We sell household cleaning products under our own brand and have them made under contract. Customers now ask for a floor-cleaning robot that finds its own way with a lidar, vacuums, and wipes hard floors damp.

1. Volume is 200,000 a year. It sells in the middle of the market, so cost matters at every piece, but it must not feel cheap.
2. It passes under furniture with 110 mm of room and turns on the spot between chair legs 390 mm apart, soft bristles aside. Empty mass is at most 4 kg.
3. It cleans hard floors and short carpet at 0.25 m/s or faster, and crosses door sills 20 mm high.
4. Suction is at least 3,000 Pa at the fan. It holds 0.4 L of dirt (0.1 kg) and sweeps to within 40 mm of a room's corner.
5. It carries 0.25 L of water and doesn't drip when parked.
6. It runs at 14.4 V, takes about 80 W at full suction, and lasts 2.5 hours in its quiet mode.
7. It recharges overnight, even from flat, on our existing dock. This gives 19 V and 1.5 A through two sprung contacts, 84 mm apart and 50 mm in from the dock's back stop, which work from 7 to 12 mm above the floor.
8. The laser is class 1. The robot stops at stairs, feels a push of 10 N anywhere on its front half, and notices when its top catches on furniture.
9. Owners empty it and clear hair from everything that turns on the floor without tools. A repair shop can change the battery with a screwdriver.
10. The maker is a contract appliance factory with moulding, toolmaking, electronics and assembly lines, and the usual suppliers of metal, rubber, foam, motors, batteries, finishing and packaging.

## Design

**What the numbers ask for**

Full, the robot weighs 3.4 + 0.1 + 0.25 = 3.75 kg, or 37 N. That load, a wheel jammed at full motor current, and a sill met at speed size the running gear. Quiet running for 2.5 hours allows about 30 W from any pack of reasonable size. The dock's contacts fix the belly near 9 mm above the floor.

**A round body, with the bin in the middle**

A flat-fronted body would take a wider roller, but its corners must turn too. The wheel housings span 296 mm inside, and at that width a flat front inside a 390 mm circle can stand only √(195² - 148²) = 127 mm ahead of the axles. The caster's well alone reaches 156 mm ahead. A round body 351 mm across, measured over its rubber band, turns in its own width.

From the front come caster, battery, roller, bin, fan and tank. The bin stands directly behind the roller, so the dirt's way is short, and it lifts out under a lid. A bin drawn out at the rear would compete with the tank for the same room. The battery lies ahead of the wheels and balances the water behind them.

The deck is 77 mm high and the lidar's turret reaches 97 mm. A scanner sunk under the deck would save 20 mm but look into the bin and the wheel housings.

**Wheels that follow the floor**

Fixed wheels would hang in the air once the belly rests on a sill. Each wheel therefore sits on an arm that swings 23° and drops the wheel 27 mm. The arm is also the gear case, so one moulding does both jobs. A 13 N spring pulls 50.5 mm above the pivot, and the axle is 67 mm behind it: 13 × 50.5/67 = 9.8 N at each wheel. The pair's 20 N is well under the empty weight of 33 N: as long as caster, roller and mop take less than 13 N of it, the arms rest on their upper stops when the robot stands on a flat floor. That share is still to be weighed.

A 370-size motor gives 8 mN m at 4,700 rpm. Three spur stages give 44/12 × 51/13 × 45/12 = 54 to 1, hence 87 rpm and 0.30 m/s on a 66 mm tyre. After losses I count on 0.33 N m, or 10 N of thrust per wheel. Rolling on carpet at an assumed 0.2 of the weight takes 7.4 N of the pair's 20 N; the rest, as far as the tyres grip, is for mop and roller drag.

The current limit sets the peak at 1.1 N m. The last mesh then carries 1.1/0.018 = 61 N, and the nylon pinion's teeth see 61/(4.8 × 0.8 × 0.3) = 53 MPa. Nylon 6 yields near 80 MPa dry but near 45 MPa moist, so a jam can spoil the teeth: the pinion needs a wider face or a stronger grade, or the limit of 1.5 A per wheel must come down. Two 686 bearings carry the axle, and the wheel's middle plane falls inside the outer one.

**Getting dirt to the mouth**

Each side brush stands 111 mm out and 90 mm ahead of the centre and reaches 75 mm. With the body against both walls, the bristles end about 32 mm from the corner. A 60 mm brush would stop at 47 mm and fail. A 500-size motor at 48 to 1 turns it at 150 rpm.

The roller is 40 mm in diameter and turns at about 1,300 rpm: 8,400 rpm through 30/17 × 51/14 = 6.4. Its whole module floats, 1.9 mm down and 3.1 mm up, so its weight keeps blades and bristles on the floor. A fixed roller would lose the floor on tiles or dig into carpet. A soft rubber bellows bridges the moving duct to the bin.

The air then passes a mesh and 0.034 m² of pleated paper, a plenum as wide as the filter, the fan, and a duct with a foam pad that leads toward the vents on the left.

**Water for the cloth**

The tank drips through two duckbill valves that open at 2 kPa. The water in a full tank stands at most 33 mm above their slits, which gives only 0.3 kPa, too little to open them. A small pump presses air into the tank to feed the cloth; no water passes through the pump. A patch of water-repellent film under a 3 mm hole in the tank's roof lets the air out slowly when the pump stops, and holds the water back when the tank is tipped. The mop holder's posts enter blind sockets and hang on magnets.

**Feeling its way**

The lidar's head runs on one thin 6804 bearing, belt-driven at about 6 turns a second. A motor under the axis would lift the turret 6 mm, and its shaft would stand where the head's power coil turns. Three posts carry the guard. Laser and lens stand 21 and 20 mm off the axis, so in each turn a post hides about 13° from the one and 13° from the other.

The bumper covers the front half and moves 3 mm onto two switches. Vee slots at 45° turn a side knock into rearward travel, and ribs take the end of the stroke. The turret's guard slides back 2 mm onto its own switch. Four floor sensors and two wheel-drop switches guard against stairs.

**Power**

A 4S2P pack holds 14.4 V × 5.2 Ah = 75 Wh. At 2 A it lasts 2.6 hours; a single row of cells would last half that. The charger needs no controller, so the dock revives a flat pack.

**Materials and moulds at 200,000 a year**

Nearly every shaped piece is injection moulded. Chassis and ducts are ABS; the shell, lid and bumper, which take knocks, are PC-ABS; the bin and tank are smoked PC, so that their contents show. Gear cases are glass-filled nylon, stiff enough to hold pressed pins and bearings. Every mesh pairs acetal with nylon, and wheel and brush drives share three gear mouldings.

Walls are mostly 1.6 to 2.6 mm with 0.6° of draft, and openings where the mould halves meet lean about 3°. Most flat seals are die-cut foam. Axles are cold headed, then ground for their bearings. Motors, fan, pump, battery, sensors, ranging core and bearings are bought.

**Wires, assembly and repair**

Leads run over the roofs and round the bin's well, with slack at the arms, roller and bumper. No wire crosses the lidar's joint: coils carry power and light carries data.

Brush drives go into the chassis from above, wheel and roller modules from below, where two caps hold the pivots of both. Bellows, springs, fan, boards and lidar follow from above, then bumper, bin and top shell. Tank, battery and bottom cover come next. Side brushes, caster, roller, guard and mop go on last, by hand.

**Against the brief**

- Volume: the processes suit 200,000 a year, but cavities, cycle times and line times must be worked out to show it. Cost: not costed; a priced parts list must come before release. Feel: to be judged on samples. Maker: moulds, boards and assembly fit its lines; ultrasonic welding is to be confirmed.
- Height: met, 97 of 110 mm. Turning width: met, 351 of 390 mm. Mass: met, 3.4 of 4 kg.
- Speed: met at 14.4 V, 0.30 m/s against 0.25; near an empty pack's 12 V, to be worked out. Grip on carpet: to be tested.
- Sills of 20 mm: missed. The bumper's skirt ends 16.3 mm above the floor, so 16 mm is the ceiling, and the caster's roller, 11 mm in radius, can't roll up even that. I kept the low skirt to feel low obstacles. The skirt must end above 20 mm, the chassis's stop for its ribs must rise with it, and caster and belly front need a shape that climbs such a sill, to be found by test.
- Suction: met at the fan, which is rated at 4,000 Pa against 3,000; at the mouth, to be tested. Dirt: 0.4 L met by volume, about 0.45 L; whether it fills that far past inlet and filter, to be tested. Corners: met, 32 of 40 mm.
- Water: 0.25 L met, in a hollow of about 0.28 L by estimate. Dripping: to be tested. The water's own pressure can't open the valves, but they may leak, and air that warms in a closed tank would push drops out: a rise of 293 × (2 - 0.3)/101 = 5 °C would be enough. The vent in the tank's roof passes 20 mL a minute at 2 kPa, a tenth of what the pump gives. Air that warms by 1 °C a minute swells by 280/293 = 1 mL, which leaves at 2 × 1/20 = 0.1 kPa, so the valves see only 0.3 + 0.1 = 0.4 kPa. The vent also lets air in behind a leak, so the valves must be tight by themselves; that, and the film's flow once water or soap has wetted it, are to be tested.
- Supply: met, 14.4 V and 5.5 A, or 79 W. Run time: to be tested; the budget of 2 A gives 2.6 hours, but isn't shown to hold. At rated load everything but the fan takes 5.5 - 2.8 = 2.7 A, so the quiet mode must also ease the roller and the other drives, and its currents must be added up before release.
- Dock: met, pads 84 mm apart, 50.5 mm in from the bumper's band and 9.1 mm up, between 7 and 12. Charging at 1 A takes 5.2 hours plus the taper; to be tested.
- Laser class: met by the bought core. Stairs: to be tested.
- Bumper: to be tested from the front and from the side. From the front, two 1.5 N springs leave room under 10 N; from the side, friction in the vee slots takes up much of it: at an assumed 0.3, slots at 34° would pass only 10 × tan(34° - 17°) = 3.1 N to springs and switches, and the springs alone take 3 N. At 45° the slots pass 10 × tan(45° - 17°) = 5.3 N. The ribs end a side knock after 2.4 mm, for which deck edge and switch fingers leave room; whether the switches then close is to be tested. Caught top: missed, as it is noticed only when the push comes from the front; the guard must yield onto a switch in every direction, and needs more room round the lidar's hood, which now stands about 1 mm from the collar at the sides.
- Cleaning without tools: met for bin, filter, roller, caster, mop and side brushes; to be tested for the wheels. A screw in each side brush would call for a driver, so the brush snaps onto a split square with two barbs. Each half gives 0.25 mm at 3 × 2700 × 2.9 × 0.25/7.4³ = 14.5 N, and with the barbs' slope and friction the brush comes off at 2 × 14.5 × tan(33° + 11°) = 28 N; whether it stays on at carpet edges is to be tested. Floor sensors and bumper guides leave the wheels no room to slide off, so each disc has three openings of 14 by 28 mm through which fingers can pull the hair from the axle. On a lifted robot the axle hangs at 33 - 27 = 6 mm, clear of the belly at 9.5 mm, so the openings can be reached; how well the hair comes out is to be tested.
- Battery: met; mop and side brushes pull off, then come 14 cover screws. The glued bellows is a trade-off: it is renewed with the roller module.

The model that follows doesn't contain the changes for sills, for the turret's guard and for the wheel drives' nylon pinion yet. It can't be released for tooling until the first two are in, as each alters moulded parts, and the pinion's remedy is chosen, as a wider face or another grade would alter its mould too.

design.py (build123d, millimetres) builds the pieces and their assembly, and ends with product, the parts list, where each made piece names the folder of its shop programs. Its other words: bodies: what moves as one, the first standing still; joins: how the copies of a body hold; joints: a tree, each at 0 in the pose drawn; stops: copies that meet at the end of a range; couples: gears, screws, belts and cables; followers: pushed along until they touch; rolls: how it runs on the floor; springs: their two ends; cables: drawn only; order: each copy with the way it comes from, and how far; show: about six seconds of the product at work; along: threaded on before the wire is fixed; bends: pressed aside as the other moves; limbs: a latch, tab or flap that bends as part of its piece; yearly: how many are made in a year; spec: the ratings, loads, sizes and flows of such a product; drives: what moves each axis; tools: tool points with their payload. Part 1 of 5:

FILE: design.py
"""Round robot vacuum and mop with a lidar turret. It drives toward -y;"right" is +x."""

from math import acos, asin, atan, atan2, cos, degrees, hypot, pi, radians, sin, sqrt, tan

from build123d import *


# ---- Moulding and fastening
CHASSIS_WALL, WALL, THIN, DRAFT = 2.6, 2.2, 1.6, 0.6
BIG_PILOT, BIG_CLEAR, BIG_BOSS = 2.3, 3.2, 6.0  # for 2.9 tapping screws
PILOT, CLEAR, BOSS = 1.7, 2.5, 4.8  # for 2.2 tapping screws
FINE_PILOT, STRAIGHT_PIN = 1.3, 8  # for 1.7 tapping screws; the longest core pin without draft
LEAD_IN = 0.3
SHUT_OFF = 3  # the lean of an opening's edges where the mould's halves shut on each other
CHASSIS_COVE, COVE, THIN_COVE = 1.3, 1, 0.8  # inside corners between walls, half the wall
SIDES = (-1, 1)
NAMED = {-1: "left", 1: "right"}

# ---- Body
TOP, TOP_R, LEAN, HEM = 77, 171, 2.6, 16  # deck height, radius there, lean of the wall, its lower edge
DECK_LOW, DECK = 72, 74.2  # the shell's deck under lid and panels
PANEL_LOW, PANEL_R, STRIP_TOP = 74.7, 165, 76.5
LID_FRONT, STRIP_REAR, STRIP_FRONT, SEAM = -67.4, -68.3, -97, 0.3
BUMPER_END, SHELL_START = 1.5, 5.5
COVER_LOW, FLOOR_LOW, FLOOR = 9.5, 12, 14.6
FLOOR_R, RIM_R, RIM_TOP, COVER_R = 160, 164.3, 19, 160
ROOF_LOW, ROOF = 51, 53.6  # over battery and roller
CHIMNEY_TOP, CHIMNEY_BORE, CHIMNEY_SEAT, NOSE_TOP = 62, 7.6, 59, 64.5  # the shell's screws go up these and through their noses
GUIDE_POSTS = [(62, -119), (150, 12)]  # chimneys that also guide the bumper
WELL_CHIMNEY = (101, 52)
FLOOR_CHIMNEYS = GUIDE_POSTS + [WELL_CHIMNEY]
SHELF_CHIMNEYS = [(62, 140), (100, 124)]
COVER_SCREWS = [(31, -114.5), (83, -84), (98, -106), (141, 28), (122, 81)]
PIT_SCREWS, COVER_BOSS_TOP = [(-26, 102), (26, 102), (-24.5, 128), (24.5, 128)], 13.2
DECK_POSTS = [(43.5, -61), (43.5, -104)]  # they carry the deck under the turret

# ---- Windows and vents
UPPER_WINDOW = (47.5, 6.6, (0, 65.5), 3.2)  # width, height, middle, corner
LOWER_WINDOW = (47.5, 20.5, (0, 47.2), 5)
SIDE_WINDOW = (25, 32, (-44.5, 53), 11.5)  # seen along x
REAR_WINDOW = (21.6, 26, (96.3, 39.5), None)  # round on the wall, so an ellipse along x
WINDOW_FLANGE, SENSOR_SCREWS, FRONT_SENSOR_SCREWS, SENSOR_FACE = 1.5, 6, 18, 163.5
VENT_ROWS, VENT_PITCH, VENT_SLOT, VENT_COLUMNS = 5, 5, 2.3, [(31.5, 50.5), (53.4, 66.9), (69.4, 82.4)]
VENT_LINE = (28, 109, 31)  # the fine line round vents and window: from, to, height

# ---- Bumper
BUMPER_LOW, BAND_TOP, BAND_R, BAND_SWEEP, BUMPER_TRAVEL, BUMPER_SWAY = 24, 32.4, 175.5, 86, 3, 3
TAB_LOW, TAB_TOP, TAB_R = 62.1, 64.3, 168.8
RETAINER_R, RETAINER_AT, RETAINER_BOSS_TOPS = 164.5, (11, 39, 64), (40, 31, 31)  # the tall front bosses carry a blow to the retainer's ribs
BUMP_SPRING_X, BUMP_SPRING_Y, BUMP_SPRING_Z = 52, (-153, -137), BUMPER_LOW - WALL / 2
BUMP_SWITCH = (38, -143.5, 20)
BUMP_FINGER = (-14, -8, -6.75)  # its flanks and its face, from the switch: it presses the lever's springy end
STOP_RIB_X, STOP_RIB = (25.4, 37.4), 1.2  # either side of the retainer's front screws

# ---- Turret and buttons
LIDAR = (0, -82.5)
COLLAR_R, COLLAR_BORE_R, COLLAR_TOP, COLLAR_GAP, LID_NOTCH_R = 48, 33, 76.8, 0.9, 50.3
CAP_R, CAP_LOW, RING_SEAT, RING_BORE_R, HEIGHT = 39.6, 87.2, 94.6, 32.8, 97
POST_AT, POST_R, POST_WIDTH, POST_FOOT, POST_BLEND = (90, 210, 330), 36.6, 5.4, 78.2, 2
TURRET_TRAVEL, SLIDER_LOW, SLIDER_SPIGOT = 2, 70.2, 5.4  # a knock slides guard and collar back onto a switch
TURRET_SWITCH, TURRET_SPRING_Y, TURRET_SPRING_Z = (-8, -46), (42, 54), 69.6  # from the lidar's axis
BUTTON, BUTTON_D, BUTTON_TRAVEL = (68, -82.5), 17, 1.3
BUTTON_SEAT, BUTTON_FLANGE, BUTTON_BOARD_LOW, PLUNGER_TOP, BUTTON_POSTS = 72, 1.1, 63.9, 4.7, [(-3, -11), (-3, 11)]
PANEL_SCREWS, STRIP_SCREWS, CUP_FLOOR = [(36, -146), (98, -112)], [(88, -82.5), (140, -75)], 69
HINGE, HINGE_WIDTH, HINGE_REACH, HINGE_NECK, LID_OPENS = (117, -82, 69), 24, 19.8, 3.7, 100
TOOL_AT, TOOL_SIZE, MAIN_SWITCH = (82, 107), (76, 16), (-52, -27)

# ---- Lidar
LIDAR_BASE_LOW, LIDAR_BEARING_LOW, TURNTABLE_TOP, HOOD_R, HOOD_TOP = 60, 63.5, 73, 32, 91.9
LIDAR_POSTS = [(34, -18), (-34, -18), (34, 19), (-34, 19)]
LIDAR_MOTOR, LIDAR_FORK = (26, -41.5), (-23, 0)
BELT_LOW, BELT_WIDTH, BELT_THICK, BELT_BIG_R, BELT_SMALL_R = 65.5, 2.5, 0.8, 30, 4
LENS_Z, LENS_X, LASER_X, HEAD_TURN = 84.5, -20, 21, 16
HOOD_SCREWS, CORE_SCREWS = [(0, 25), (0, -25)], [(-22.5, 0), (22.5, 0)]

# ---- Gears: module, teeth, profile shift
# Teeth, pins and the brushes' necks run in a PAO grease with PTFE, put in before each case is shut
PINION, FIRST_BIG = (0.5, 12, 0.3), (0.5, 44, -0.3)
FIRST_SMALL, SECOND_BIG = (0.6, 13, 0.3), (0.6, 51, -0.3)
SECOND_SMALL, WHEEL_GEAR, BRUSH_GEAR = (0.8, 12, 0.3), (0.8, 45, -0.3), (0.8, 40, -0.3)
ROLLER_PINION, IDLER_BIG = (0.6, 14, 0.3), (0.6, 51, -0.3)
IDLER_SMALL, ROLLER_GEAR = (0.8, 17, 0), (0.8, 30, 0)
BACKLASH, GEAR_PIN, GEAR_BORE, GEAR_ROOM, GEAR_GAP, CASE_FLOOR = 0.16, 2, 2.15, 10.4, 0.4, 1.8
THRUST_BOSS, THRUST_D = 0.5, 4  # a gear's gated end runs on a boss of its plate, which keeps the gate's stub clear
BOSS_LEAD_IN = THRUST_BOSS + 0.1  # through the boss, so that only the pin's knurl is pressed
PIN_SEAT, PIN_SHALLOW, PIN_TIGHT, PIN_DEEP, PIN_LENGTH = 2.02, 1.1, 1.97, 2.5, 14  # a gear pin's knurl is pressed into the deep hole; the shallow one steadies its tip

# ---- Motors: can, its length, shaft, the shaft's reach, spigot, screws' thread and pitch circle
MOTORS = {
    "Wheel motor": (24.4, 31, 2, 8, 6.4, 3, 17),
    "Brush motor": (32, 19.5, 2, 8, 6.4, 2.5, 17),
    "Roller motor": (27.7, 38, 2.3, 12, 10, 2.5, 16),
    "Lidar motor": (24.4, 12.5, 2, 10, 6.2, 2, 16),
}
MOTOR_TAPPED = 4

# ---- Wheel modules; places are (y, z)
AXLE, WHEEL_MOTOR, PIVOT = (0, 33), (-47, 43), (-67, 17.5)
WHEEL_X, WHEEL_WIDTH, WHEEL_R, RIM_SEAT_R, TREAD_BLOCKS, RIM_LUGS = 120, 18, 33, 28, 24, 6
ARM_FACE, ARM_DROP, KNUCKLE, PIVOT_PIN = 110, 23, (96, 128), 4
ARM_SCREWS = [(-34, 52), (-12.5, 51.4), (-12.5, 15.5), (-51, 18.8)]
BEARING_AT, HUB_FACE = (108.2, 115.5), 126.8
HORN_X, HORN_ROOT, HORN_PEG, SPRING_Z, SPRING_Y = (94.9, 97.8), (-66, 64), (-70, 66), 68, (-65.5, 8)
HOUSING = [(92.7, -62.5), (148, -62.5), (148, -22.5), (131.5, -22.5), (131.5, 36), (92.7, 36)]
HOUSING_LOW, HOUSING_TOP, ARCH_R, TUNNEL_TOP = 56.5, 58.7, 34.8, 22.8
DROP_SWITCH, MOTOR_CABLE_HOLE, MOTOR_PLUG_WAY = (112.5, -45.6, 60.9), (139, -36), (7, 16)  # a 6-pole JST PH plug passes
PIVOT_CAP_SCREWS, PIVOT_CAP_TOP = [(92.5, -76), (125.5, -76)], PIVOT[1] - 2.05

# ---- Side brushes
BRUSH, BRUSH_R, BRUSH_TURN, TUFTS = (111, -90), 75, 8, 3
BRUSH_SECOND_AT, BRUSH_FIRST_AT, BRUSH_MOTOR_AT = 180, 263, 253  # bearing of each shaft from the one before
BRUSH_CASE_LOW, BRUSH_SCREWS = 25.4, [(131.2, -80.6), (105.5, -113), (77.9, -72.4)]
HUB_R, HUB_LOW, HUB_RIM, HUB_TOP, FELT = 11.5, 5.1, 11.4, 13.6, (14, 7.7)
LIMB_ROOT, LIMB_D, LIMB_LENGTH, LIMB_DIP = (5.8, 8.9), 3.6, 27, 12  # the rubber arms; unbent, their bristles would end 6 mm under the floor
TUFT_D, TUFT_SEAT, TUFT_THICK = 2.6, 6, 2.7

# ---- Caster, battery, pads and floor sensors
CASTER, CASTER_TRAIL, CASTER_R, CASTER_WELL_R, CASTER_SEAT, CASTER_SOCKET, CASTER_CATCH = (0, -135), 6, 11, 21.5, 31, 41, 47
BATTERY_BAY, BATTERY, BATTERY_PAD = (68.5, -106.5, -68.2), (134, 37, 37), (80, 20)
PAD, PAD_SIZE, PAD_THICK, PAD_BEND, PAD_TAB, PAD_TAIL = (42, -125), (16, 14), 0.4, 0.4, 5, 3
SOCKET_X, SOCKET_SIZE, SOCKET_EARS, SOCKET_SEAT = -52, (11, 14), 10.5, 57
ROLLER_CABLE_HOLE, ROLLER_PLUG_WAY = (24, -60.5), (9.5, 7.5)  # a 2-pole JST XH plug passes
CLIFFS, CLIFF_SIZE = [(38, -149, 14), (147, -9, 90)], (16, 7)
SPEAKER, PUMP = (130, 56), (102, 72)
BOARD_AT, BOARD_SIZE, BOARD_LOW, BOARD_THICK = (0, -22), (156, 68), 57, 1.6
BOARD_SCREWS = [(-74, -30), (74, -30), (-74, 30), (74, 30), (0, 30), (-22, -30)]
PLUGS = {  # their places on the main board
    "battery": (-43, -28), "pads": (-16, -21), "lidar": (14, -21), "roller": (28, -29), "bumper": (44, -29), "left drop": (-72, 21.6), "right drop": (72, 21.6),
    "left button": (-63, -29), "right button": (62, -29), "left floor": (-72, -17), "right floor": (72, -17), "left brush": (-72, -5), "right brush": (72, -5),
    "left wheel": (-72, 10), "right wheel": (72, 10), "left rear": (-62, 28), "right rear": (22, 28), "speaker": (33, 28), "pump": (43, 28), "fan": (58, 28),
}

# ---- Roller module; places are (y, z)
ROLLER, ROLLER_MOTOR, FLOAT_PIVOT = (-14.5, 20), (-49.5, 35), (-50.5, PIVOT[1])
FLOAT_DROP, FLOAT = 3, 5  # the roller lies on the floor in mid travel: 1.9 mm down, 3.1 mm up
ROLLER_R, CHAMBER_R, ROLLER_X, GUARD_LOW, GUARD_TOP = 20, 21.5, (-82.2, 70), 5.2, 7.2  # the module's weight presses blades and bristles on the floor
RAMP_X, RAMP_LENGTH, RAMP_TIP = (-85, 66), 12.4, 9.8  # the guard's nose, which slides over sills
ROLLER_END, ROLLER_PLATE, ROLLER_CASE = -88.5, (74.6, 76.6), 89
ROLLER_POCKET = (90.3, -65.8, 16.6)
ROLLER_SCREWS, PLATE_SCREW = [(-41, 9.9), (4.5, 36.5)], (-61, 22)
DRIVE_BEARING, END_BEARING, ROLLER_TILT = (12, 18, 4), (5, 11, 5), 9  # bore, outside, width of a 6701 and a 685; the tilt at which the roller comes out
DUCT, DUCT_END, DUCT_SLANT = (30, 26, 43), 7, 25  # half width, lower and upper edge; the middle of its slanted end
FOLD_DEPTH, FOLD_WALL, BELLOWS_COLLAR = 4, 0.8, 2.2
BELLOWS_FLANGE, BELLOWS_HEEL_X = (9, 1.3), 36  # the flange's width round the duct, and its thickness
WIPER, BELLOWS_SQUEEZE = (7, 0.8, 0.3), (0.3, 0.5)  # the outer lip's distance from the duct, wall and tip radius; what the bin presses off the inner and the outer lip
CLIP_X, CLIP_TOP, REST_X = (-45, 45), 18, (-66, 62)
MOUTH, LIP_LOW = 17.5, 0.3  # half the guard's opening; the rubber lip behind it

# ---- Bin, fan and exhaust
WELL, WELL_TOP, SPRUE_POST = (90, 19, 86.6), 71.8, (-46, 15.7)
WELL_RIB_X, WELL_RIB, WELL_RIB_TOP, WELL_RIB_RAMP = 60, 1.8, 64, 10
BIN, BIN_TOP, BIN_WALL = (87.8, 20.8, 83.8), 67, 2
SEAL_WIDTH, SEAL_THICK, SEAL_SQUEEZE = 3, 2, 0.8
FILTER, FILTER_Z, FILTER_COLLAR, GASKET, GASKET_WINDOW = (124, 30), 43.5, 3, (133, 40.4), (125, 32)
FILTER_DEPTH, PLEATS, PLENUM_REAR = 15, 50, 94
FLAP, FLAP_THICK, FLAP_STRIP, FLAP_OPENS = (62, 25), 0.6, 7, 70
HANDLE_PIVOT, HANDLE_X, HANDLE_REACH, HANDLE_BAR = (52, BIN_TOP + 4.5), 78, 31, 9
PIT_R, PIT_Y, BAY_FRONT, SHELF_X, SHELF_LOW, SHELF, BAY_LEAN = 28, 117.5, 89, 128, 45.6, 47.8, 6.5
FAN, FAN_R, FAN_LOW, FAN_TOP, FAN_EAR = (0, 125), 34, 50.5, 67, 57
FAN_SCREWS, FAN_OUTLET = [(36, -17), (30, 26), (-31, 25)], (-42, -33, -11)
EXHAUST = [(-38, 89.8), (-96, 89.8), (-116, 60), (-148, 60), (-148, 72), (-127, 86), (-113, 116.2), (-38, 116.2)]
EXHAUST_TOP, EXHAUST_SCREWS, MUFFLER, FAN_RING = 69.4, [(-56, 110), (-108, 103)], (38, 21), (54, 40)

# ---- Tank and mop
TANK_X, TANK_TOP, TANK_SEAM, LATCH_X, LATCH_LOW = 129.8, 45, 19, 22, 23.6
TANK_FRONT, TANK_LOW, TANK_WALL, LATCH_BACK, LATCH_TRAVEL = 97, 12.2, 2, 157, 2.4  # water and air pass between the fan's pit and the latch
LATCH_TOOTH, LATCH_LAND, LATCH_CATCH, LATCH_RIB = 6, 0.7, 1.8, 2.4  # the tooth's length, the flat behind its ramp, its reach into the shelf, and its ribs
TONGUE, WELD_RIDGE = 0.85, 0.35  # the halves stand apart on the ridge, which melts and lets them close
FILLER, SPIGOT, DRIP, DRIP_LOW, TANK_STOP_X = (-88, 118), (112, 36), (62, 122), 9.8, 72
TANK_VENT, VENT_HOLE, VENT_FILM = (80, 118), 3, (8, 0.3)  # the hole's size sets how slowly the air leaves
MOP_POSTS, MOP_R, MOP_X, MOP_FRONT, MOP_LOW = [(88, 114), (50, 134)], 150, 118, 56, 4
MOP_HEM, MOP_CORNER, MOP_THICK = 2, 8, 4.8  # the cloth's pile is squeezed by 0.8 between holder and floor
TAPE, TAPES_AT = (150, 20, 1), [(0, MOP_FRONT + 15), (0, MOP_FRONT + 49)]
MOP_POST_D, MOP_POST_TOP, MAGNET = 8, 13.8, (5, 2)
MOP_SOCKET, MOP_FLOAT = 8.3, 0.7  # the float takes up the shrinkage of holder and tank


# ================================================================ Sizes that follow from others
def wall_r(z):
    """Radius of the leaning outer wall at height z."""
    return TOP_R + (TOP - z) * tan(radians(LEAN))


def drawn_in(height, draft=DRAFT):
    return height * tan(radians(draft))


def bumper_bore(z):
    return TAB_R + (TAB_TOP - z) * tan(radians(LEAN + 0.6))


def both(points):
    """The points and their mirror images on the left."""
    return [(side * x, y) for x, y in points for side in SIDES]


def polar(r, angle, centre=(0, 0)):
    return centre[0] + r * cos(radians(angle)), centre[1] + r * sin(radians(angle))


def about(centre, points):
    return [(centre[0] + x, centre[1] + y) for x, y in points]


def bearing_of(a, b):
    return degrees(atan2(b[1] - a[1], b[0] - a[0]))


def swung(point, centre, angle):
    return polar(hypot(point[0] - centre[0], point[1] - centre[1]), bearing_of(centre, point) + angle, centre)


def centres(a, b):
    return a[0] * (a[1] + b[1]) / 2


def tip_r(gear):
    return gear[0] * (gear[1] / 2 + 1 + gear[2])


def between(a, b, from_a, from_b, way):
    """The shaft that lies from_a from a and from_b from b."""
    span = hypot(b[0] - a[0], b[1] - a[1])
    return polar(from_a, bearing_of(a, b) + way * degrees(acos((from_a**2 + span**2 - from_b**2) / (2 * from_a * span))), a)


def phases(shafts, pairs, first_turn=0):
    """The turn of each shaft of a train at which its teeth stand in mesh."""
    turns = [first_turn]
    for a, b, (first, second) in zip(shafts, shafts[1:], pairs):
        way = bearing_of(a, b)
        turns.append(way + 180 + 180 / second[1] - (turns[-1] - way) * first[1] / second[1])
    return turns


WHEEL_PAIRS = [(WHEEL_GEAR, SECOND_SMALL), (SECOND_BIG, FIRST_SMALL), (FIRST_BIG, PINION)]
BRUSH_PAIRS = [(BRUSH_GEAR, SECOND_SMALL), *WHEEL_PAIRS[1:]]
ROLLER_PAIRS = [(ROLLER_GEAR, IDLER_SMALL), (IDLER_BIG, ROLLER_PINION)]
WHEEL_SECOND = polar(centres(*WHEEL_PAIRS[0]), 180, AXLE)
WHEEL_FIRST = between(WHEEL_SECOND, WHEEL_MOTOR, centres(*WHEEL_PAIRS[1]), centres(*WHEEL_PAIRS[2]), 1)
WHEEL_SHAFTS = [AXLE, WHEEL_SECOND, WHEEL_FIRST, WHEEL_MOTOR]
BRUSH_SECOND = polar(centres(*BRUSH_PAIRS[0]), BRUSH_SECOND_AT, BRUSH)
BRUSH_FIRST = polar(centres(*BRUSH_PAIRS[1]), BRUSH_FIRST_AT, BRUSH_SECOND)
BRUSH_MOTOR = polar(centres(*BRUSH_PAIRS[2]), BRUSH_MOTOR_AT, BRUSH_FIRST)
BRUSH_SHAFTS = [BRUSH, BRUSH_SECOND, BRUSH_FIRST, BRUSH_MOTOR]
IDLER = between(ROLLER, ROLLER_MOTOR, centres(*ROLLER_PAIRS[0]), centres(*ROLLER_PAIRS[1]), -1)
ROLLER_SHAFTS = [ROLLER, IDLER, ROLLER_MOTOR]
WHEEL_MOTOR_TURN = bearing_of(WHEEL_MOTOR, WHEEL_FIRST) + 90
BRUSH_MOTOR_TURN = BRUSH_MOTOR_AT + 90
ROLLER_MOTOR_TURN = bearing_of(ROLLER_MOTOR, IDLER) + 90
ARM_INSIDE = ARM_FACE - CASE_FLOOR
ARM_RIM = ARM_INSIDE - GEAR_ROOM
BRUSH_RIM = BRUSH_CASE_LOW + THIN
BRUSH_INSIDE = BRUSH_RIM + GEAR_ROOM
BRUSH_FACE = BRUSH_INSIDE + CASE_FLOOR
HORN_STOP = swung(HORN_ROOT, PIVOT, -ARM_DROP)[0]
ARM_TOP = AXLE[1] + tip_r(WHEEL_GEAR) + 0.8 + THIN
ROLLER_STOP = FLOAT_PIVOT[1] + (ROOF_LOW - FLOAT_PIVOT[1] - (ROLLER[0] + 1 - FLOAT_PIVOT[0]) * sin(radians(FLOAT))) / cos(radians(FLOAT))
RETAINER_BOSSES = [(point, top) for at, top in zip(RETAINER_AT, RETAINER_BOSS_TOPS) for point in both([polar(RETAINER_R, at - 90)])]
RETAINER_SCREWS = [point for point, _ in RETAINER_BOSSES]
GUARD_SCREWS = [polar(POST_R, at) for at in POST_AT]
BUTTON_SCREWS = both(about(BUTTON, BUTTON_POSTS))
BIN_Y = (BIN[1] + BIN[2]) / 2
UNDER_SCREWS = both(COVER_SCREWS) + PIT_SCREWS
DUCT_Z = (DUCT[1] + DUCT[2]) / 2
PLENUM_X = FILTER[0] / 2
SOCKET = (SOCKET_X, (BATTERY_BAY[1] + BATTERY_BAY[2]) / 2)
SOCKET_SCREWS = [(0, way * SOCKET_EARS) for way in SIDES]
PAD_CONTACT = (PAD[0], PAD[1] + (PAD_SIZE[1] - PAD_TAIL) / 2)


def motor_screws(name, shaft=(0, 0), turn=0):
    return [polar(MOTORS[name][6] / 2, turn + k * 180, shaft) for k in (0, 1)]


# ================================================================ Sketches
def oblong(x0, x1, y0, y1, corner=0):
    with BuildSketch() as sketch:
        with Locations(((x0 + x1) / 2, (y0 + y1) / 2)):
            RectangleRounded(abs(x1 - x0), abs(y1 - y0), corner) if corner else Rectangle(abs(x1 - x0), abs(y1 - y0))
    return sketch.sketch


def oblongs(width, length, points=((0, 0),), corner=0):
    with BuildSketch() as sketch:
        with Locations(*points):
            RectangleRounded(width, length, corner) if corner else Rectangle(width, length)
    return sketch.sketch


def discs(d, points=((0, 0),), bore=0):
    with BuildSketch() as sketch:
        with Locations(*points):
            Circle(d / 2)
            if bore:
                Circle(bore / 2, mode=Mode.SUBTRACT)
    return sketch.sketch


def hexagon(across):
    with BuildSketch() as sketch:
        RegularPolygon(across / 2, 6, major_radius=False)
    return sketch.sketch


def figure(points, corner=0):
    """A polygon; a point's third number is its own corner radius."""
    with BuildSketch() as sketch:
        Polygon(*[point[:2] for point in points], align=None)
        for point in points:
            if radius := point[2] if len(point) > 2 else corner:
                fillet(sketch.vertices().sort_by_distance((*point[:2], 0))[0], radius)
    return sketch.sketch


def belted(circles, grow=0):
    """What a band round the circles (x, y, r), listed anticlockwise, encloses."""
    ways = [bearing_of(a, b) - degrees(acos((a[2] - b[2]) / hypot(b[0] - a[0], b[1] - a[1]))) for a, b in zip(circles, circles[1:] + circles[:1])]
    with BuildSketch() as sketch:
        with BuildLine():
            for k, (a, b) in enumerate(zip(circles, circles[1:] + circles[:1])):
                CenterArc(a[:2], a[2] + grow, ways[k - 1], (ways[k] - ways[k - 1]) % 360)
                Line(polar(a[2] + grow, ways[k], a), polar(b[2] + grow, ways[k], b))
        make_face()
    return sketch.sketch


def combined(first, plus=(), less=(), within=(), corner=0):
    with BuildSketch() as sketch:
        add([first, *plus])
        for shape in within:
            add(shape, mode=Mode.INTERSECT)
        for shape in less:
            add(shape, mode=Mode.SUBTRACT)
        if corner:
            fillet(sharp_corners(sketch), corner)
    return sketch.sketch


def sharp_corners(shape):
    def kinked(vertex):
        a, b = [edge.tangent_at(0 if (edge @ 0 - Vector(vertex)).length < 1e-4 else 1) for edge in shape.edges() if min((edge @ t - Vector(vertex)).length for t in (0, 1)) < 1e-4]
        return abs(a.dot(b)) < 0.99

    return [vertex for vertex in shape.vertices() if kinked(vertex)]


def grown(shape, by):
    with BuildSketch() as sketch:
        add(shape)
        offset(amount=by, kind=Kind.INTERSECTION)
    return sketch.sketch


def blended(shapes, radius):
    """The sketches as one, with its inside corners rounded."""
    with BuildSketch() as sketch:
        add(shapes)
        offset(amount=radius)
        offset(amount=-radius)
    return sketch.sketch


def paired(shape):
    """The sketch and its mirror image on the left."""
    with BuildSketch() as sketch:
        add(shape)
        mirror(about=Plane.YZ)
    return sketch.sketch


def motor_holes(name, shaft, turn):
    spigot, thread = MOTORS[name][4:6]
    return combined(discs(spigot + 0.1, [shaft]), [discs(thread + 0.2, motor_screws(name, shaft, turn))])


def toothed(gear):
    """Involute teeth of 20 degrees, the first one on +x."""
    module, count, shift = gear
    involute = lambda angle: tan(angle) - angle
    base, tip, root = module * count / 2 * cos(radians(20)), tip_r(gear), module * (count / 2 - 1.25 + shift)
    thick = (pi / 2 + 2 * shift * tan(radians(20)) - BACKLASH / 2 / module) / count
    half = lambda r: degrees(thick + involute(radians(20)) - involute(acos(min(base / r, 1))))
    flank = (root, (max(root, base) + tip) / 2, tip)
    rims = []
    for k in range(count):
        rise, fall = ([Vector(polar(r, 360 * k / count + way * half(r))) for r in flank] for way in SIDES)
        rims += [Edge.make_three_point_arc(*rise), Edge.make_line(rise[-1], fall[-1]), Edge.make_three_point_arc(*fall[::-1])]
        rims.append(Edge.make_line(fall[0], polar(root, 360 * (k + 1) / count - half(root))))
    return Sketch([Face(Wire(rims))])


# ================================================================ Features
ACROSS = Plane.YZ  # sketch in (y, z), heights along x
AHEAD = Plane.XZ  # sketch in (x, z), heights along -y


def drafted(shape, start, end, draft=DRAFT, on=Plane.XY):
    """The sketch at its size at height start, drawn to height end and narrowing by the draft on the way."""
    base, way, solids = on.offset(start), on.z_dir * (end - start), []
    for face in shape.faces():
        solid = Solid.extrude(face.moved(base.location), way)
        if draft:
            walls = [wall for wall in solid.faces() if abs(wall.normal_at().dot(on.z_dir)) < 0.5]
            solid = solid.draft(walls, Plane(base.origin, z_dir=way), draft)
        solids.append(solid)
    return solids


def pad(shape, start, end, draft=DRAFT, on=Plane.XY):
    add(drafted(shape, start, end, draft, on))


def pocket(shape, start, end, draft=DRAFT, on=Plane.XY):
    add(drafted(shape, start, end, draft, on), mode=Mode.SUBTRACT)


def bosses(d, points, start, end, on=Plane.XY):
    pad(discs(d, points), start, end, on=on)


def holes(d, points, start, end, on=Plane.XY):
    pocket(discs(d, points), start, end, 0, on)


def cored(d, points, start, end, on=Plane.XY):
    """Core pins for tapping screws: short ones are straight, long ones taper."""
    short = abs(end - start) < STRAIGHT_PIN
    return drafted(discs(d if short else d + 0.08, points), start, end, 0 if short else 0.55, on)


def pilots(d, points, start, end, on=Plane.XY):
    add(cored(d, points, start, end, on), mode=Mode.SUBTRACT)


def lead_ins(d, points, mouth, way, on=Plane.XY, size=LEAD_IN):
    """Chamfers at the mouths of holes that run from that height the given way."""
    cones = [Solid.make_cone(d / 2 + size, d / 2 - 0.1, size + 0.1, Plane(on.from_local_coords((*point, mouth)), z_dir=on.z_dir * way)) for point in points]
    add(cones, mode=Mode.SUBTRACT)


def turned(profile, start=0, sweep=360):
    """The profile (r, z) revolved about z."""
    return Solid.revolve(figure(profile).face().moved(Rot(0, 0, start) * Plane.XZ.location), sweep, Axis.Z)


def spin(profile, mode=Mode.ADD, at=((0, 0),)):
    solid = turned(profile, 90)
    add([solid.moved(Pos(*point)) for point in at], mode=mode)


def shared(solids, other):
    """What the solids have in common with another."""
    return [part for solid in solids for part in (solid & other).solids()]


def skin(outer, inner, low=HEM - 5, high=TOP):
    """The layer between two leaning walls, each given as a function of the height."""
    return turned([(inner(low), low), (outer(low), low), (outer(high), high), (inner(high), high)], 90)


def top_edges(part):
    return part.edges().group_by(Axis.Z)[-1]


def domed(solids, radius, along=Axis.Z, end=-1):
    """The solids with the edges of that end rounded: a room cut by them has round inside corners."""
    return [solid.fillet(radius, solid.faces().sort_by(along)[end].edges()) for solid in solids]


def footed(solids, level, radius):
    """The solids from that level up, with a cove round their foot."""
    plate, standing = drafted(discs(600), level, level - 1, 0)[0], []
    for solid in solids:
        joined = solid.split(Plane.XY.offset(level)).fuse(plate).solid()
        foot = joined.faces().filter_by_position(Axis.Z, level - 0.01, level + 0.01)[0].inner_wires()[0]
        standing += joined.fillet(radius, foot.edges()).cut(plate).solids()
    return standing


# ================================================================ Shell, lid and panels
def opening(window, grow=0):
    width, height, middle, corner = window
    if corner:
        return oblongs(width + 2 * grow, height + 2 * grow, [middle], corner + grow)
    with BuildSketch() as sketch:
        with Locations(middle):
            Ellipse(height / 2 + grow, width / 2 + grow, rotation=90)
    return sketch.sketch


def vent_slots():
    """Five rows of three, the forward ends following a half circle."""
    z, slots = REAR_WINDOW[2][1], []
    for row in range(VENT_ROWS):
        rise = (row - (VENT_ROWS - 1) / 2) * VENT_PITCH
        for column, (front, rear) in enumerate(VENT_COLUMNS):
            short = 0 if column else 13 - sqrt(13**2 - rise**2)
            slots.append(oblong(front + short, rear, z + rise - VENT_SLOT / 2, z + rise + VENT_SLOT / 2))
    return combined(slots[0], slots[1:])


def hinge_slots():
    (x, y, _), half = HINGE, HINGE_WIDTH / 2
    return paired(combined(oblong(x - half - 0.45, x + half + 0.45, y - 3.6, y + 16), [oblong(x - half - 2.2, x + half + 2.2, y + 14.2, y + 32), oblong(x - 2.4, x + 2.4, y - 24, y)]))


def hinge_blocks():
    x, y, z = HINGE
    return drafted(oblongs(HINGE_WIDTH + 11.6, 10.6, both([(x, y)])), DECK_LOW, z - 4, SHUT_OFF)


def tool_outline(grow=0):
    return oblongs(TOOL_SIZE[0] + 2 * grow, TOOL_SIZE[1] + 2 * grow, corner=4 + grow)


def tank_opening():
    side, flare = TANK_X + 0.4, (SHELF_LOW - HEM + 1) * tan(radians(DRAFT))
    return figure([(-side - flare, HEM - 1), (side + flare, HEM - 1), (side, SHELF_LOW, 3), (-side, SHELF_LOW, 3)])


def slider_slots():
    """They guide the turret's three spigots, and their ends are its stops."""
    r, (_, rear), (x, front) = SLIDER_SPIGOT / 2, GUARD_SCREWS[0], GUARD_SCREWS[2]
    return Pos(LIDAR) * combined(oblong(-r - 0.2, r + 0.2, 20, rear + r + TURRET_TRAVEL, 1), [oblong(-x - r - 0.2, x + r + 0.2, front - r, front + r + TURRET_TRAVEL, 1)])


def make_top_shell():
    x, y, z = HINGE
    cups = both(PANEL_SCREWS + STRIP_SCREWS)
    posts = both(FLOOR_CHIMNEYS + SHELF_CHIMNEYS)
    with BuildPart() as shell:
        # rear wall, rim and deck
        add(turned([(0, DECK_LOW), (166.2, DECK_LOW), (wall_r(DECK) - WALL, DECK, THIN_COVE), (wall_r(HEM) - WALL, HEM), (wall_r(HEM), HEM, 0.6),
                    (TOP_R, TOP, 1.1), (168.6, TOP, 0.8), (165.4, DECK), (0, DECK)], 0, 180))
        pocket(oblong(-180, 180, -1, SHELL_START), TOP + 1, HEM - 1, -DRAFT)
        # forward deck, with a ledge along each flank that runs out ahead to leave the bumper its diagonal stroke
        ledge = turned([(0, DECK_LOW), (166.1, DECK_LOW), (166.1, DECK + 0.7), (165.7, DECK + 0.9), (164.9, DECK), (0, DECK)], 90)
        flanks = combined(discs(2 * 166, [(0, BUMPER_TRAVEL)]), within=[oblong(-170, 170, STRIP_FRONT, SHELL_START + 1)])
        add(shared(drafted(flanks, DECK_LOW - 1, TOP, 0), ledge))
        pad(discs(2 * PANEL_R - 2), DECK_LOW, DECK, 0)
        # tank opening, rear windows and vents
        pocket(tank_opening(), -100, -180, 0, AHEAD)
        (front, rear, height), z_vent = VENT_LINE, REAR_WINDOW[2][1]
        line = oblong(front, rear, z_vent - height / 2, z_vent + height / 2, 12.5)
        add(shared(drafted(combined(line, less=[grown(line, -1)]), -180, 180, 0, ACROSS), skin(lambda h: wall_r(h) + 1, lambda h: wall_r(h) - 0.2)), mode=Mode.SUBTRACT)
        pocket(combined(opening(REAR_WINDOW), [vent_slots()]), -180, 180, 0, ACROSS)
        # bosses for the chassis; those at the bumper's tabs have ribs that hold the tabs down
        pad(discs(BIG_BOSS, posts), NOSE_TOP, DECK_LOW + 0.1, -DRAFT)
        pad(oblongs(15, 1.2, both(GUIDE_POSTS)), NOSE_TOP, DECK_LOW + 0.1, -DRAFT)
        pilots(BIG_PILOT, posts, NOSE_TOP, NOSE_TOP + 7.95)
        # cups for the panels' screws, the buttons, the hinges, the cleaning tool and the main switch
        bosses(BOSS + 4.6, cups, DECK_LOW, CUP_FLOOR - 1.8)
        pocket(discs(BOSS + 0.8, cups), DECK, CUP_FLOOR)
        holes(CLEAR, cups, CUP_FLOOR, CUP_FLOOR - 2)
        bosses(BUTTON_D + 8, both([BUTTON]), DECK_LOW, BUTTON_SEAT - 2)
        holes(BUTTON_D + 3.6, both([BUTTON]), DECK, BUTTON_SEAT)
        holes(6, both([BUTTON]), BUTTON_SEAT, BUTTON_SEAT - 2)
        add(hinge_blocks())
        pocket(oblongs(HINGE_WIDTH + 6.9, 4.1, both([(x, y)])), z - 2, DECK, -DRAFT)
        pocket(hinge_slots(), DECK, z - 5)
        pad(Pos(TOOL_AT) * tool_outline(2.6), DECK_LOW, DECK - 5)
        pocket(Pos(TOOL_AT) * tool_outline(0.6), DECK, DECK - 3)
        pad(oblongs(22, 16, [MAIN_SWITCH], 2), DECK_LOW, DECK - 5)
        pocket(oblongs(18, 12, [MAIN_SWITCH], 1), DECK, DECK - 3)
        pocket(oblongs(10, 5, [MAIN_SWITCH], 0.5), DECK - 3, DECK - 5, 0)
        # openings for the bin and the lidar, and the seat of the turret's spring
        pocket(oblong(-WELL[0] - 0.6, WELL[0] + 0.6, WELL[1] - 0.6, WELL[2] + 0.6, 2), DECK_LOW, DECK, 0)
        holes(2 * COLLAR_BORE_R + 0.6, [LIDAR], DECK_LOW, DECK)
        holes(7, [SPRUE_POST], DECK_LOW, DECK_LOW + 0.7)  # room for the stub of the chassis's gate
        pocket(slider_slots(), DECK_LOW, DECK, 0)
        pad(Pos(LIDAR) * oblong(-1.8, 1.8, TURRET_SPRING_Y[1], TURRET_SPRING_Y[1] + 2), DECK_LOW, TURRET_SPRING_Z - 1.8)
    return shell.part


def panel_outline(r, front, rear, notch_r, left=-180):
    return combined(discs(2 * r), within=[oblong(left, 180, front, rear)], less=[discs(2 * notch_r, [LIDAR])], corner=0.8)


LIFT_R, LIFT_RISE = 41, 1.8  # the hump at the lid's rear edge, for a finger


def lift_ball(lower=0):
    return Solid.make_sphere(LIFT_R).moved(Pos(0, PANEL_R + 1, TOP + LIFT_RISE - LIFT_R - lower) * Rot(0, 90, 0))


def make_lid():
    outline = panel_outline(PANEL_R - 0.5, LID_FRONT, 180, LID_NOTCH_R)
    with BuildPart() as lid:
        pad(outline, PANEL_LOW, TOP, 2)
        fillet(top_edges(lid), 0.5)
        add(shared(drafted(grown(outline, -0.6), TOP - 1, TOP + 3, 2), lift_ball()))
        add(lift_ball(TOP - PANEL_LOW + 0.3), mode=Mode.SUBTRACT)
        # rests, and fences that place the hinges
        pad(discs(5, both([(40, 152), (145, 45)])), PANEL_LOW, DECK, 0)
        pad(oblongs(1.2, 12, both([(HINGE[0] + side * (HINGE_WIDTH / 2 + 0.7), HINGE[1] + 24) for side in SIDES])), PANEL_LOW, PANEL_LOW - 1.2, 0)
    return lid.part


def make_lid_hinge():
    """A gooseneck about its axis. The nose of its web stops the open lid on the wheel housing."""
    _, y, z = HINGE
    corner, seat, half, drop = (STRIP_REAR - y, PANEL_LOW - 0.2 - z), PANEL_LOW - z, HINGE_WIDTH / 2, 19
    spoke = bearing_of((0, 0), corner) - degrees(asin(2.8 / hypot(*corner))) - LID_OPENS
    wall = HOUSING[0][1] - CHASSIS_WALL + (z - drop - FLOOR) * tan(radians(DRAFT)) - y
    nose = swung((wall - 2, -drop), (0, 0), -LID_OPENS)
    sector = figure([(0, 0), polar(40, spoke), (40, -20), (40, seat - 1), (12, seat - 1)])
    neck = combined(discs(2 * HINGE_REACH, bore=2 * (HINGE_REACH - HINGE_NECK)), within=[sector])
    strut = belted([(17.3, -5, 1.1), (29.4, seat - 1.6, 1.1)])
    profile = combined(neck, [discs(6.4), combined(Rot(0, 0, spoke) * oblong(0, 25, -2, 2), within=[discs(2 * HINGE_REACH)]), oblong(15.7, 31, seat - 2.6, seat), strut])
    with BuildPart() as hinge:
        for side in SIDES:
            pad(profile, 0, side * half, on=ACROSS)
            pad(discs(4), side * (half - 1), side * (half + 3), on=ACROSS)
        pad(belted([(0, 0, 2.6), (*nose, 2), (*polar(13, spoke), 1.6)]), -2, 2, 0, ACROSS)
    return hinge.part


def panel_bosses(points, underside):
    bosses(BOSS, points, underside, CUP_FLOOR)
    pilots(PILOT, points, CUP_FLOOR, underside + 0.3)


def make_front_panel():
    with BuildPart() as panel:
        pad(panel_outline(PANEL_R, -180, STRIP_FRONT - SEAM, COLLAR_R + COLLAR_GAP), PANEL_LOW, TOP, 2)
        fillet(top_edges(panel), 0.5)
        panel_bosses(both(PANEL_SCREWS), PANEL_LOW)
    return panel.part


def button_strip(side):
    x, y, z = HINGE
    low = PANEL_LOW - 0.2
    with BuildPart() as strip:
        pad(panel_outline(PANEL_R - 0.3, STRIP_FRONT, STRIP_REAR, COLLAR_R + COLLAR_GAP, 0), low, STRIP_TOP, 2)
        fillet(top_edges(strip), 0.4)
        holes(BUTTON_D + 0.4, [BUTTON], low, STRIP_TOP)
        panel_bosses(STRIP_SCREWS, low)
        pad(oblongs(1.8, 3.4, [(x + way * (HINGE_WIDTH / 2 + 1.8), y) for way in SIDES]), low, z + 2.1)  # keeps the hinge down
        if side < 0:
            mirror(about=Plane.YZ, mode=Mode.REPLACE)
    return strip.part


def make_left_button_strip():
    return button_strip(-1)


def make_right_button_strip():
    return button_strip(1)


def make_button():
    r, low, under = BUTTON_D / 2, BUTTON_SEAT + BUTTON_TRAVEL, PANEL_LOW - 0.2
    with BuildPart() as button:
        spin([(0, STRIP_TOP - 0.1), (r - 1.6, STRIP_TOP - 0.1), (r - 1.2, STRIP_TOP + 0.2), (r - 0.05, STRIP_TOP + 0.2, 0.5), (r, under), (r + BUTTON_FLANGE, under), (r + BUTTON_FLANGE, low),
              (r - 1.6, low), (r - 1.7, under + 0.2), (1.5, under + 0.2), (1.4, BUTTON_BOARD_LOW + BOARD_THICK + PLUNGER_TOP), (0, BUTTON_BOARD_LOW + BOARD_THICK + PLUNGER_TOP)])
    return button.part


# ================================================================ Turret
def post_plan(at, grow=0):
    return Rot(0, 0, at) * oblong(POST_R - 3.1 - grow, CAP_R - 0.3 + grow, -POST_WIDTH / 2 - grow, POST_WIDTH / 2 + grow, 1 + grow)


def turret_bore(r):
    """Drawn out forward by the turret's travel."""
    return belted([(0, 0, r), (0, -TURRET_TRAVEL, r)])


def make_turret_collar():
    with BuildPart() as collar:
        spin([(0, DECK), (COLLAR_R, DECK), (COLLAR_R - 0.05, TOP + 0.2, 0.7), (COLLAR_R - 2, TOP + 0.2), (COLLAR_R - 4, COLLAR_TOP), (0, COLLAR_TOP)])
        # the feet of the guard's posts, blended into the collar
        for at in POST_AT:
            pad(post_plan(at, -0.1), COLLAR_TOP, POST_FOOT, 0)
        fillet([edge for edge in collar.edges().filter_by_position(Axis.Z, COLLAR_TOP - 0.01, COLLAR_TOP + 0.01) if edge.length < 10], 1.3)
        pocket(turret_bore(COLLAR_BORE_R), DECK, POST_FOOT, -DRAFT)
        holes(CLEAR, GUARD_SCREWS, DECK, POST_FOOT)
        holes(1.3, both([(15.3, -37)]), DECK + 1, TOP)
    return collar.part


def make_turret_guard():
    with BuildPart() as guard:
        spin([(0, HEIGHT - 0.7), (RING_BORE_R - 0.1, HEIGHT - 0.7, 0.3), (RING_BORE_R - 0.05, RING_SEAT), (CAP_R - 0.2, RING_SEAT), (CAP_R, CAP_LOW), (CAP_R - 2, CAP_LOW),
              (CAP_R - 2.2, RING_SEAT - 1.7, COVE), (RING_BORE_R - 1.5, RING_SEAT - 1.7), (RING_BORE_R - 2.5, HEIGHT - 2.8, COVE), (0, HEIGHT - 2.8)])
        # three posts, blended into the cap's skirt
        flank = [(POST_WIDTH / 2 - 0.2, CAP_LOW - POST_BLEND - 0.6), (POST_WIDTH / 2 - 0.1, CAP_LOW, POST_BLEND), (POST_WIDTH, CAP_LOW), (POST_WIDTH, CAP_LOW + 0.5)]
        arches = figure(flank + [(-point[0], *point[1:]) for point in flank[::-1]])
        blend = shared(drafted(arches, 30, 45, 0, ACROSS), drafted(discs(2 * CAP_R - 0.8, bore=2 * CAP_R - 3.8), CAP_LOW + 0.5, POST_FOOT)[0])[0]
        for at in POST_AT:
            pad(post_plan(at), CAP_LOW, POST_FOOT)
            pad(combined(post_plan(at), within=[discs(2 * CAP_R - 2)]), CAP_LOW, RING_SEAT - 1.5, -DRAFT)
            add(blend.rotate(Axis.Z, at))
        pilots(PILOT, GUARD_SCREWS, POST_FOOT, CAP_LOW + 2)
    return guard.part


def spring_trough():
    front, rear = TURRET_SPRING_Y
    return drafted(oblong(-3.8, 3.8, front - 2, rear + 1.5), DECK_LOW - 0.2, TURRET_SPRING_Z - 3.3, SHUT_OFF)[0]


def make_turret_slider():
    """Screwed to the guard from under the deck: a finger ahead for the switch, a trough behind for the spring."""
    top, (front, rear) = DECK_LOW - 0.2, TURRET_SPRING_Y
    x, y = TURRET_SWITCH[0] + 6.5, TURRET_SWITCH[1] - 5.7
    with BuildPart() as slider:
        pad(combined(discs(2 * POST_R + 8), [oblong(x - 7, x + 3, y - 3.5, 0, 1.5)], [turret_bore(COLLAR_BORE_R - 0.3)]), SLIDER_LOW, top, 0)
        pad(discs(SLIDER_SPIGOT, GUARD_SCREWS), top, DECK, 0)
        pad(oblong(x - 4, x, y - 1.8, y), SLIDER_LOW, LIDAR_FACE + 1.6)
        pad(oblongs(1.2, 2, [(x - 2, y - 2.3)]), SLIDER_LOW, LIDAR_FACE + 3)
        add(spring_trough())
        pocket(oblong(-2.2, 2.2, front, rear + 2), top, TURRET_SPRING_Z - 2.1)
        holes(CLEAR, GUARD_SCREWS, SLIDER_LOW, DECK)
    return slider.part


def make_turret_ring():
    with BuildPart() as ring:
        spin([(RING_BORE_R, RING_SEAT), (CAP_R - 0.2, RING_SEAT), (CAP_R - 0.25, RING_SEAT + 0.9), (CAP_R - 2.6, HEIGHT + 0.1, 2), (RING_BORE_R + 0.05, HEIGHT - 0.8)])
    return ring.part


# ================================================================ Bumper and windows
def bumper_tabs():
    """Vee slots on the chimneys' noses centre the bumper, and turn a knock from the side into travel toward the switches."""
    (x0, y0), (x1, y1) = GUIDE_POSTS
    front = figure([(x0 - 9, y0 + 7, 4), (x0 - 9, -170), (x0 + 12, -170), (x0 + 12, -150), (x0 + 9, -140), (x0 + 9, y0 + 7, 4)])
    flank = figure([(x1 - 9, y1 + 7, 4), (x1 - 9, y1 - 12, 4), (x1 + 14, -14), (175, -14), (175, BUMPER_END - 1), (x1 + 12, BUMPER_END - 1), (x1 + 8, y1 + 7, 4)])
    slots = [belted([(x, y, 3.05), *[(x + side * BUMPER_SWAY, y - BUMPER_TRAVEL, 3.05) for side in SIDES]]) for x, y in GUIDE_POSTS]
    return paired(combined(front, [flank], slots, [discs(2 * TAB_R + 2)]))


def behind_bumper():
    return drafted(oblong(-180, 180, BUMPER_END, 40), BUMPER_LOW - 1, TOP + 1, -DRAFT)


def make_bumper():
    with BuildPart() as bumper:
        add(turned([(bumper_bore(BUMPER_LOW), BUMPER_LOW), (wall_r(BUMPER_LOW), BUMPER_LOW), (TOP_R, TOP, 1.1), (TAB_R + 0.15, TOP, 0.5), (TAB_R, TAB_TOP)], 170, 200))
        add(behind_bumper(), mode=Mode.SUBTRACT)
        pad(bumper_tabs(), TAB_TOP, TAB_LOW, 0)
        # bosses for the retainer, each on a rib
        back = RETAINER_R + BOSS / 2 - 0.2
        for point, top in RETAINER_BOSSES:
            pad(discs(BOSS - 0.2, [point]), BUMPER_LOW, top, -DRAFT)
            rib = turned([(RETAINER_R + 1, BUMPER_LOW), (172, BUMPER_LOW), (170, TAB_TOP), (back + drawn_in(TAB_TOP - top, SHUT_OFF), TAB_TOP), (back, top), (RETAINER_R + 1, top)], 180, 180)
            add(shared(drafted(Rot(0, 0, bearing_of((0, 0), point)) * oblong(160, 180, -0.6, 0.6), BUMPER_LOW, TAB_TOP, -DRAFT), rib))
            pilots(PILOT, [point], BUMPER_LOW, top)
        pocket(combined(opening(UPPER_WINDOW), [opening(LOWER_WINDOW)]), 160, 180, 0, AHEAD)
        pocket(opening(SIDE_WINDOW), -180, 180, 0, ACROSS)
    return bumper.part

def make_bumper_band():
    low = BUMPER_LOW + 0.2
    with BuildPart() as band:
        add(turned([(wall_r(low), low), (BAND_R - 0.1, low + 0.3, 0.8), (BAND_R, BAND_TOP - 2.4, 2), (wall_r(BAND_TOP) + 0.5, BAND_TOP), (wall_r(BAND_TOP), BAND_TOP)], 270 - BAND_SWEEP, 2 * BAND_SWEEP))
        end = -BAND_R * cos(radians(BAND_SWEEP))
        pocket(figure([(end - 0.5, low + 2), (end - 7, BAND_TOP + 1), (end + 2, BAND_TOP + 1), (end + 2, low + 2)]), -180, 180, 0, ACROSS)
    return band.part


def make_bumper_retainer():
    low, r = BUMPER_LOW - WALL, wall_r(BUMPER_LOW) - 0.2
    seat, finger = BUMP_SPRING_Y[0], oblong(BUMP_SWITCH[0] + BUMP_FINGER[0], BUMP_SWITCH[0] + BUMP_FINGER[1], -170, BUMP_SWITCH[1] + BUMP_FINGER[2])
    with BuildPart() as retainer:
        add(turned([(168.5, BUMPER_LOW), (168.5, low), (r - WALL - 0.2, low), (r - WALL - 0.1, HEM + 0.3), (r - 0.9, HEM + 0.3, 0.4), (r, BUMPER_LOW)], 170, 200))
        pocket(oblong(-180, 180, BUMPER_END, 40), HEM, BUMPER_LOW + 1, DRAFT)
        # screw lugs, spring tongues and switch fingers
        lugs = [Rot(0, 0, bearing_of((0, 0), point)) * oblong(RETAINER_R - 3, 175, -4, 4, 2.5) for point in RETAINER_SCREWS]
        tongue = combined(oblong(BUMP_SPRING_X - 4.5, BUMP_SPRING_X + 4.5, -170, seat), [oblong(BUMP_SPRING_X - 1.9, BUMP_SPRING_X + 1.9, seat - 1, seat + 4), finger])
        pad(combined(paired(tongue), lugs, within=[discs(2 * 169.5)]), BUMPER_LOW, low, 0)
        holes(CLEAR, RETAINER_SCREWS, low, BUMPER_LOW)
        # ribs that meet the chassis's rim at the end of the stroke, and keep a blow off the switches
        ribs = oblongs(STOP_RIB, RIM_R, both([(x, -RIM_R) for x in STOP_RIB_X]))
        pad(combined(ribs, less=[discs(2 * RIM_R, [(0, -BUMPER_TRAVEL)])], within=[discs(2 * (r - WALL + 0.5))]), low, HEM + 0.3)
    return retainer.part


def shell_bore(z):
    return wall_r(z) - WALL


def glaze(window, bore, on, start=100, draft=0):
    """A flush pane, hollowed from behind, with a flange that is glued to the inside of the wall."""
    add(shared(drafted(opening(window, -0.1), start, 180, draft, on), skin(wall_r, lambda z: bore(z) - 0.5)))
    add(shared(drafted(opening(window, WINDOW_FLANGE), 100, 180, 0, on), skin(lambda z: bore(z) - 0.03, lambda z: bore(z) - 1.2)))
    add(shared(drafted(opening(window, -1.6), 100, 180, 0, on), skin(lambda z: wall_r(z) - 1.8, lambda z: bore(z) - 2)), mode=Mode.SUBTRACT)


def make_upper_window():
    with BuildPart() as window:
        glaze(UPPER_WINDOW, lambda z: bumper_bore(UPPER_WINDOW[2][1]) + 0.04, AHEAD, 166, 1)
    return window.part


def make_lower_window():
    screws = both([(FRONT_SENSOR_SCREWS, LOWER_WINDOW[2][1])])
    with BuildPart() as window:
        glaze(LOWER_WINDOW, bumper_bore, AHEAD)
        bosses(BOSS, screws, 170.3, SENSOR_FACE, AHEAD)
        pilots(PILOT, screws, SENSOR_FACE, 169.5, AHEAD)
    return window.part


def sensor_seat(window):
    """Where a sensor's board lies behind a window on the right."""
    y, z = window[2]
    y -= 2 if y > 0 else 0
    return sqrt(shell_bore(z) ** 2 - (abs(y) + 4.5) ** 2) - 4, y, z


def flank_window(window, bore, side):
    x, y, z = sensor_seat(window)
    screws = [(y, z + way * SENSOR_SCREWS) for way in SIDES]
    with BuildPart() as pane:
        glaze(window, bore, ACROSS)
        add(shared(drafted(discs(3.6, screws), x, 180, -DRAFT, ACROSS), skin(lambda h: wall_r(h) - 1, lambda h: 100)))
        pocket(discs(FINE_PILOT + 0.06, screws), x, x + 4.5, DRAFT, ACROSS)
        if side < 0:
            mirror(about=Plane.YZ, mode=Mode.REPLACE)
    return pane.part


def make_left_side_window():
    return flank_window(SIDE_WINDOW, bumper_bore, -1)


def make_right_side_window():
    return flank_window(SIDE_WINDOW, bumper_bore, 1)


def make_left_rear_window():
    return flank_window(REAR_WINDOW, shell_bore, -1)


def make_right_rear_window():
    return flank_window(REAR_WINDOW, shell_bore, 1)


# ================================================================ Tank and mop
def tank_plan(inset=0, r=190):
    """The tank wraps round the fan's pit."""
    notch = PIT_R + WALL + 1 + inset
    around = [oblong(-notch, notch, 60, PIT_Y), discs(2 * notch, [(0, PIT_Y)])]
    half = [(TANK_X - 9, TANK_FRONT), (TANK_X + 8.5, TANK_FRONT + 36), (TANK_X + 8.5, r)]
    plan = figure(half + [(-x, y) for x, y in half[::-1]])
    return combined(grown(plan, -inset) if inset else plan, less=around, corner=3.5 - inset)


def latch_room(grow=0):
    slot = combined(oblong(-LATCH_X - 0.3, LATCH_X + 0.3, LATCH_BACK - 0.2, 180), [oblong(-LATCH_X - 2.6, LATCH_X + 2.6, LATCH_BACK - 0.2, LATCH_BACK + 3.2)])
    return oblong(-LATCH_X - 2.6 - grow, LATCH_X + 2.6 + grow, LATCH_BACK - 0.2 - grow, 182) if grow else slot


def leaning(inset, low, high):
    return turned([(0, low), (wall_r(low) - inset, low), (wall_r(high) - inset, high), (0, high)], 270)


def seam_band(outer, inner):
    """What lies between two insets from the tank's outline at its seam."""
    outside, inside = (combined(tank_plan(inset), within=[discs(2 * (wall_r(TANK_SEAM) - inset))]) for inset in (outer, inner))
    return combined(outside, less=[inside])


def make_tank():
    with BuildPart() as tank:
        add(shared(drafted(tank_plan(), TANK_SEAM + WELD_RIDGE, TANK_TOP), leaning(0, HEM, TOP)))
        fillet(top_edges(tank), 1.5)
        hollow = shared(drafted(combined(tank_plan(TANK_WALL), less=[latch_room(1.6)]), TANK_SEAM, TANK_TOP - TANK_WALL), leaning(TANK_WALL, HEM, TOP))
        add(domed(hollow, COVE), mode=Mode.SUBTRACT)
        pocket(latch_room(), LATCH_LOW - LATCH_TRAVEL, TANK_TOP, -DRAFT)
        pocket(keeper_outline(0.15), TANK_TOP, TANK_TOP - 1.2, 0)
        # the rebate for the weld, filler well, the latch spring's peg and the air spigot
        pocket(seam_band(TANK_WALL / 2, TANK_WALL + 0.2), TANK_SEAM, TANK_SEAM + TONGUE + WELD_RIDGE, 0)
        well = [(*FILLER, 11.5), (FILLER[0] + 17, FILLER[1], 9)]
        pad(belted(well, TANK_WALL), TANK_TOP - 1, TANK_TOP - 4.6)
        pocket(belted(well), TANK_TOP, TANK_TOP - 2.6)
        holes(14, [FILLER], TANK_TOP, TANK_TOP - 5)
        holes(VENT_HOLE, [TANK_VENT], TANK_TOP, TANK_TOP - TANK_WALL)
        pad(discs(3.6, [LATCH_SPRING]), LATCH_LOW - LATCH_TRAVEL, LATCH_LOW + 0.4)
        pad(discs(5, [SPIGOT]), -TANK_FRONT - 1, -TANK_FRONT + 11, 1, AHEAD)
        pocket(discs(2.4, [SPIGOT]), -TANK_FRONT + 11, -TANK_FRONT - 4, DRAFT, AHEAD)
    return tank.part


LATCH_SPRING = (0, LATCH_BACK + 4.5)


def keeper_outline(grow=0):
    return oblong(-LATCH_X - 6.5 - grow, LATCH_X + 6.5 + grow, LATCH_BACK - 1.2 - grow, LATCH_BACK + 9 + grow, 1.5)


def mop_sockets(grow=0):
    """A round socket places the mop holder, a slot at the far end keeps it from turning, and the inner two stand clear of their posts."""
    ((x, y), inner), r = MOP_POSTS, MOP_SOCKET / 2 + grow
    slot = belted([(way * MOP_FLOAT - x, y, r) for way in SIDES])
    return combined(discs(2 * r, [(x, y)]), [slot, discs(2 * (r + MOP_FLOAT), both([inner]))])
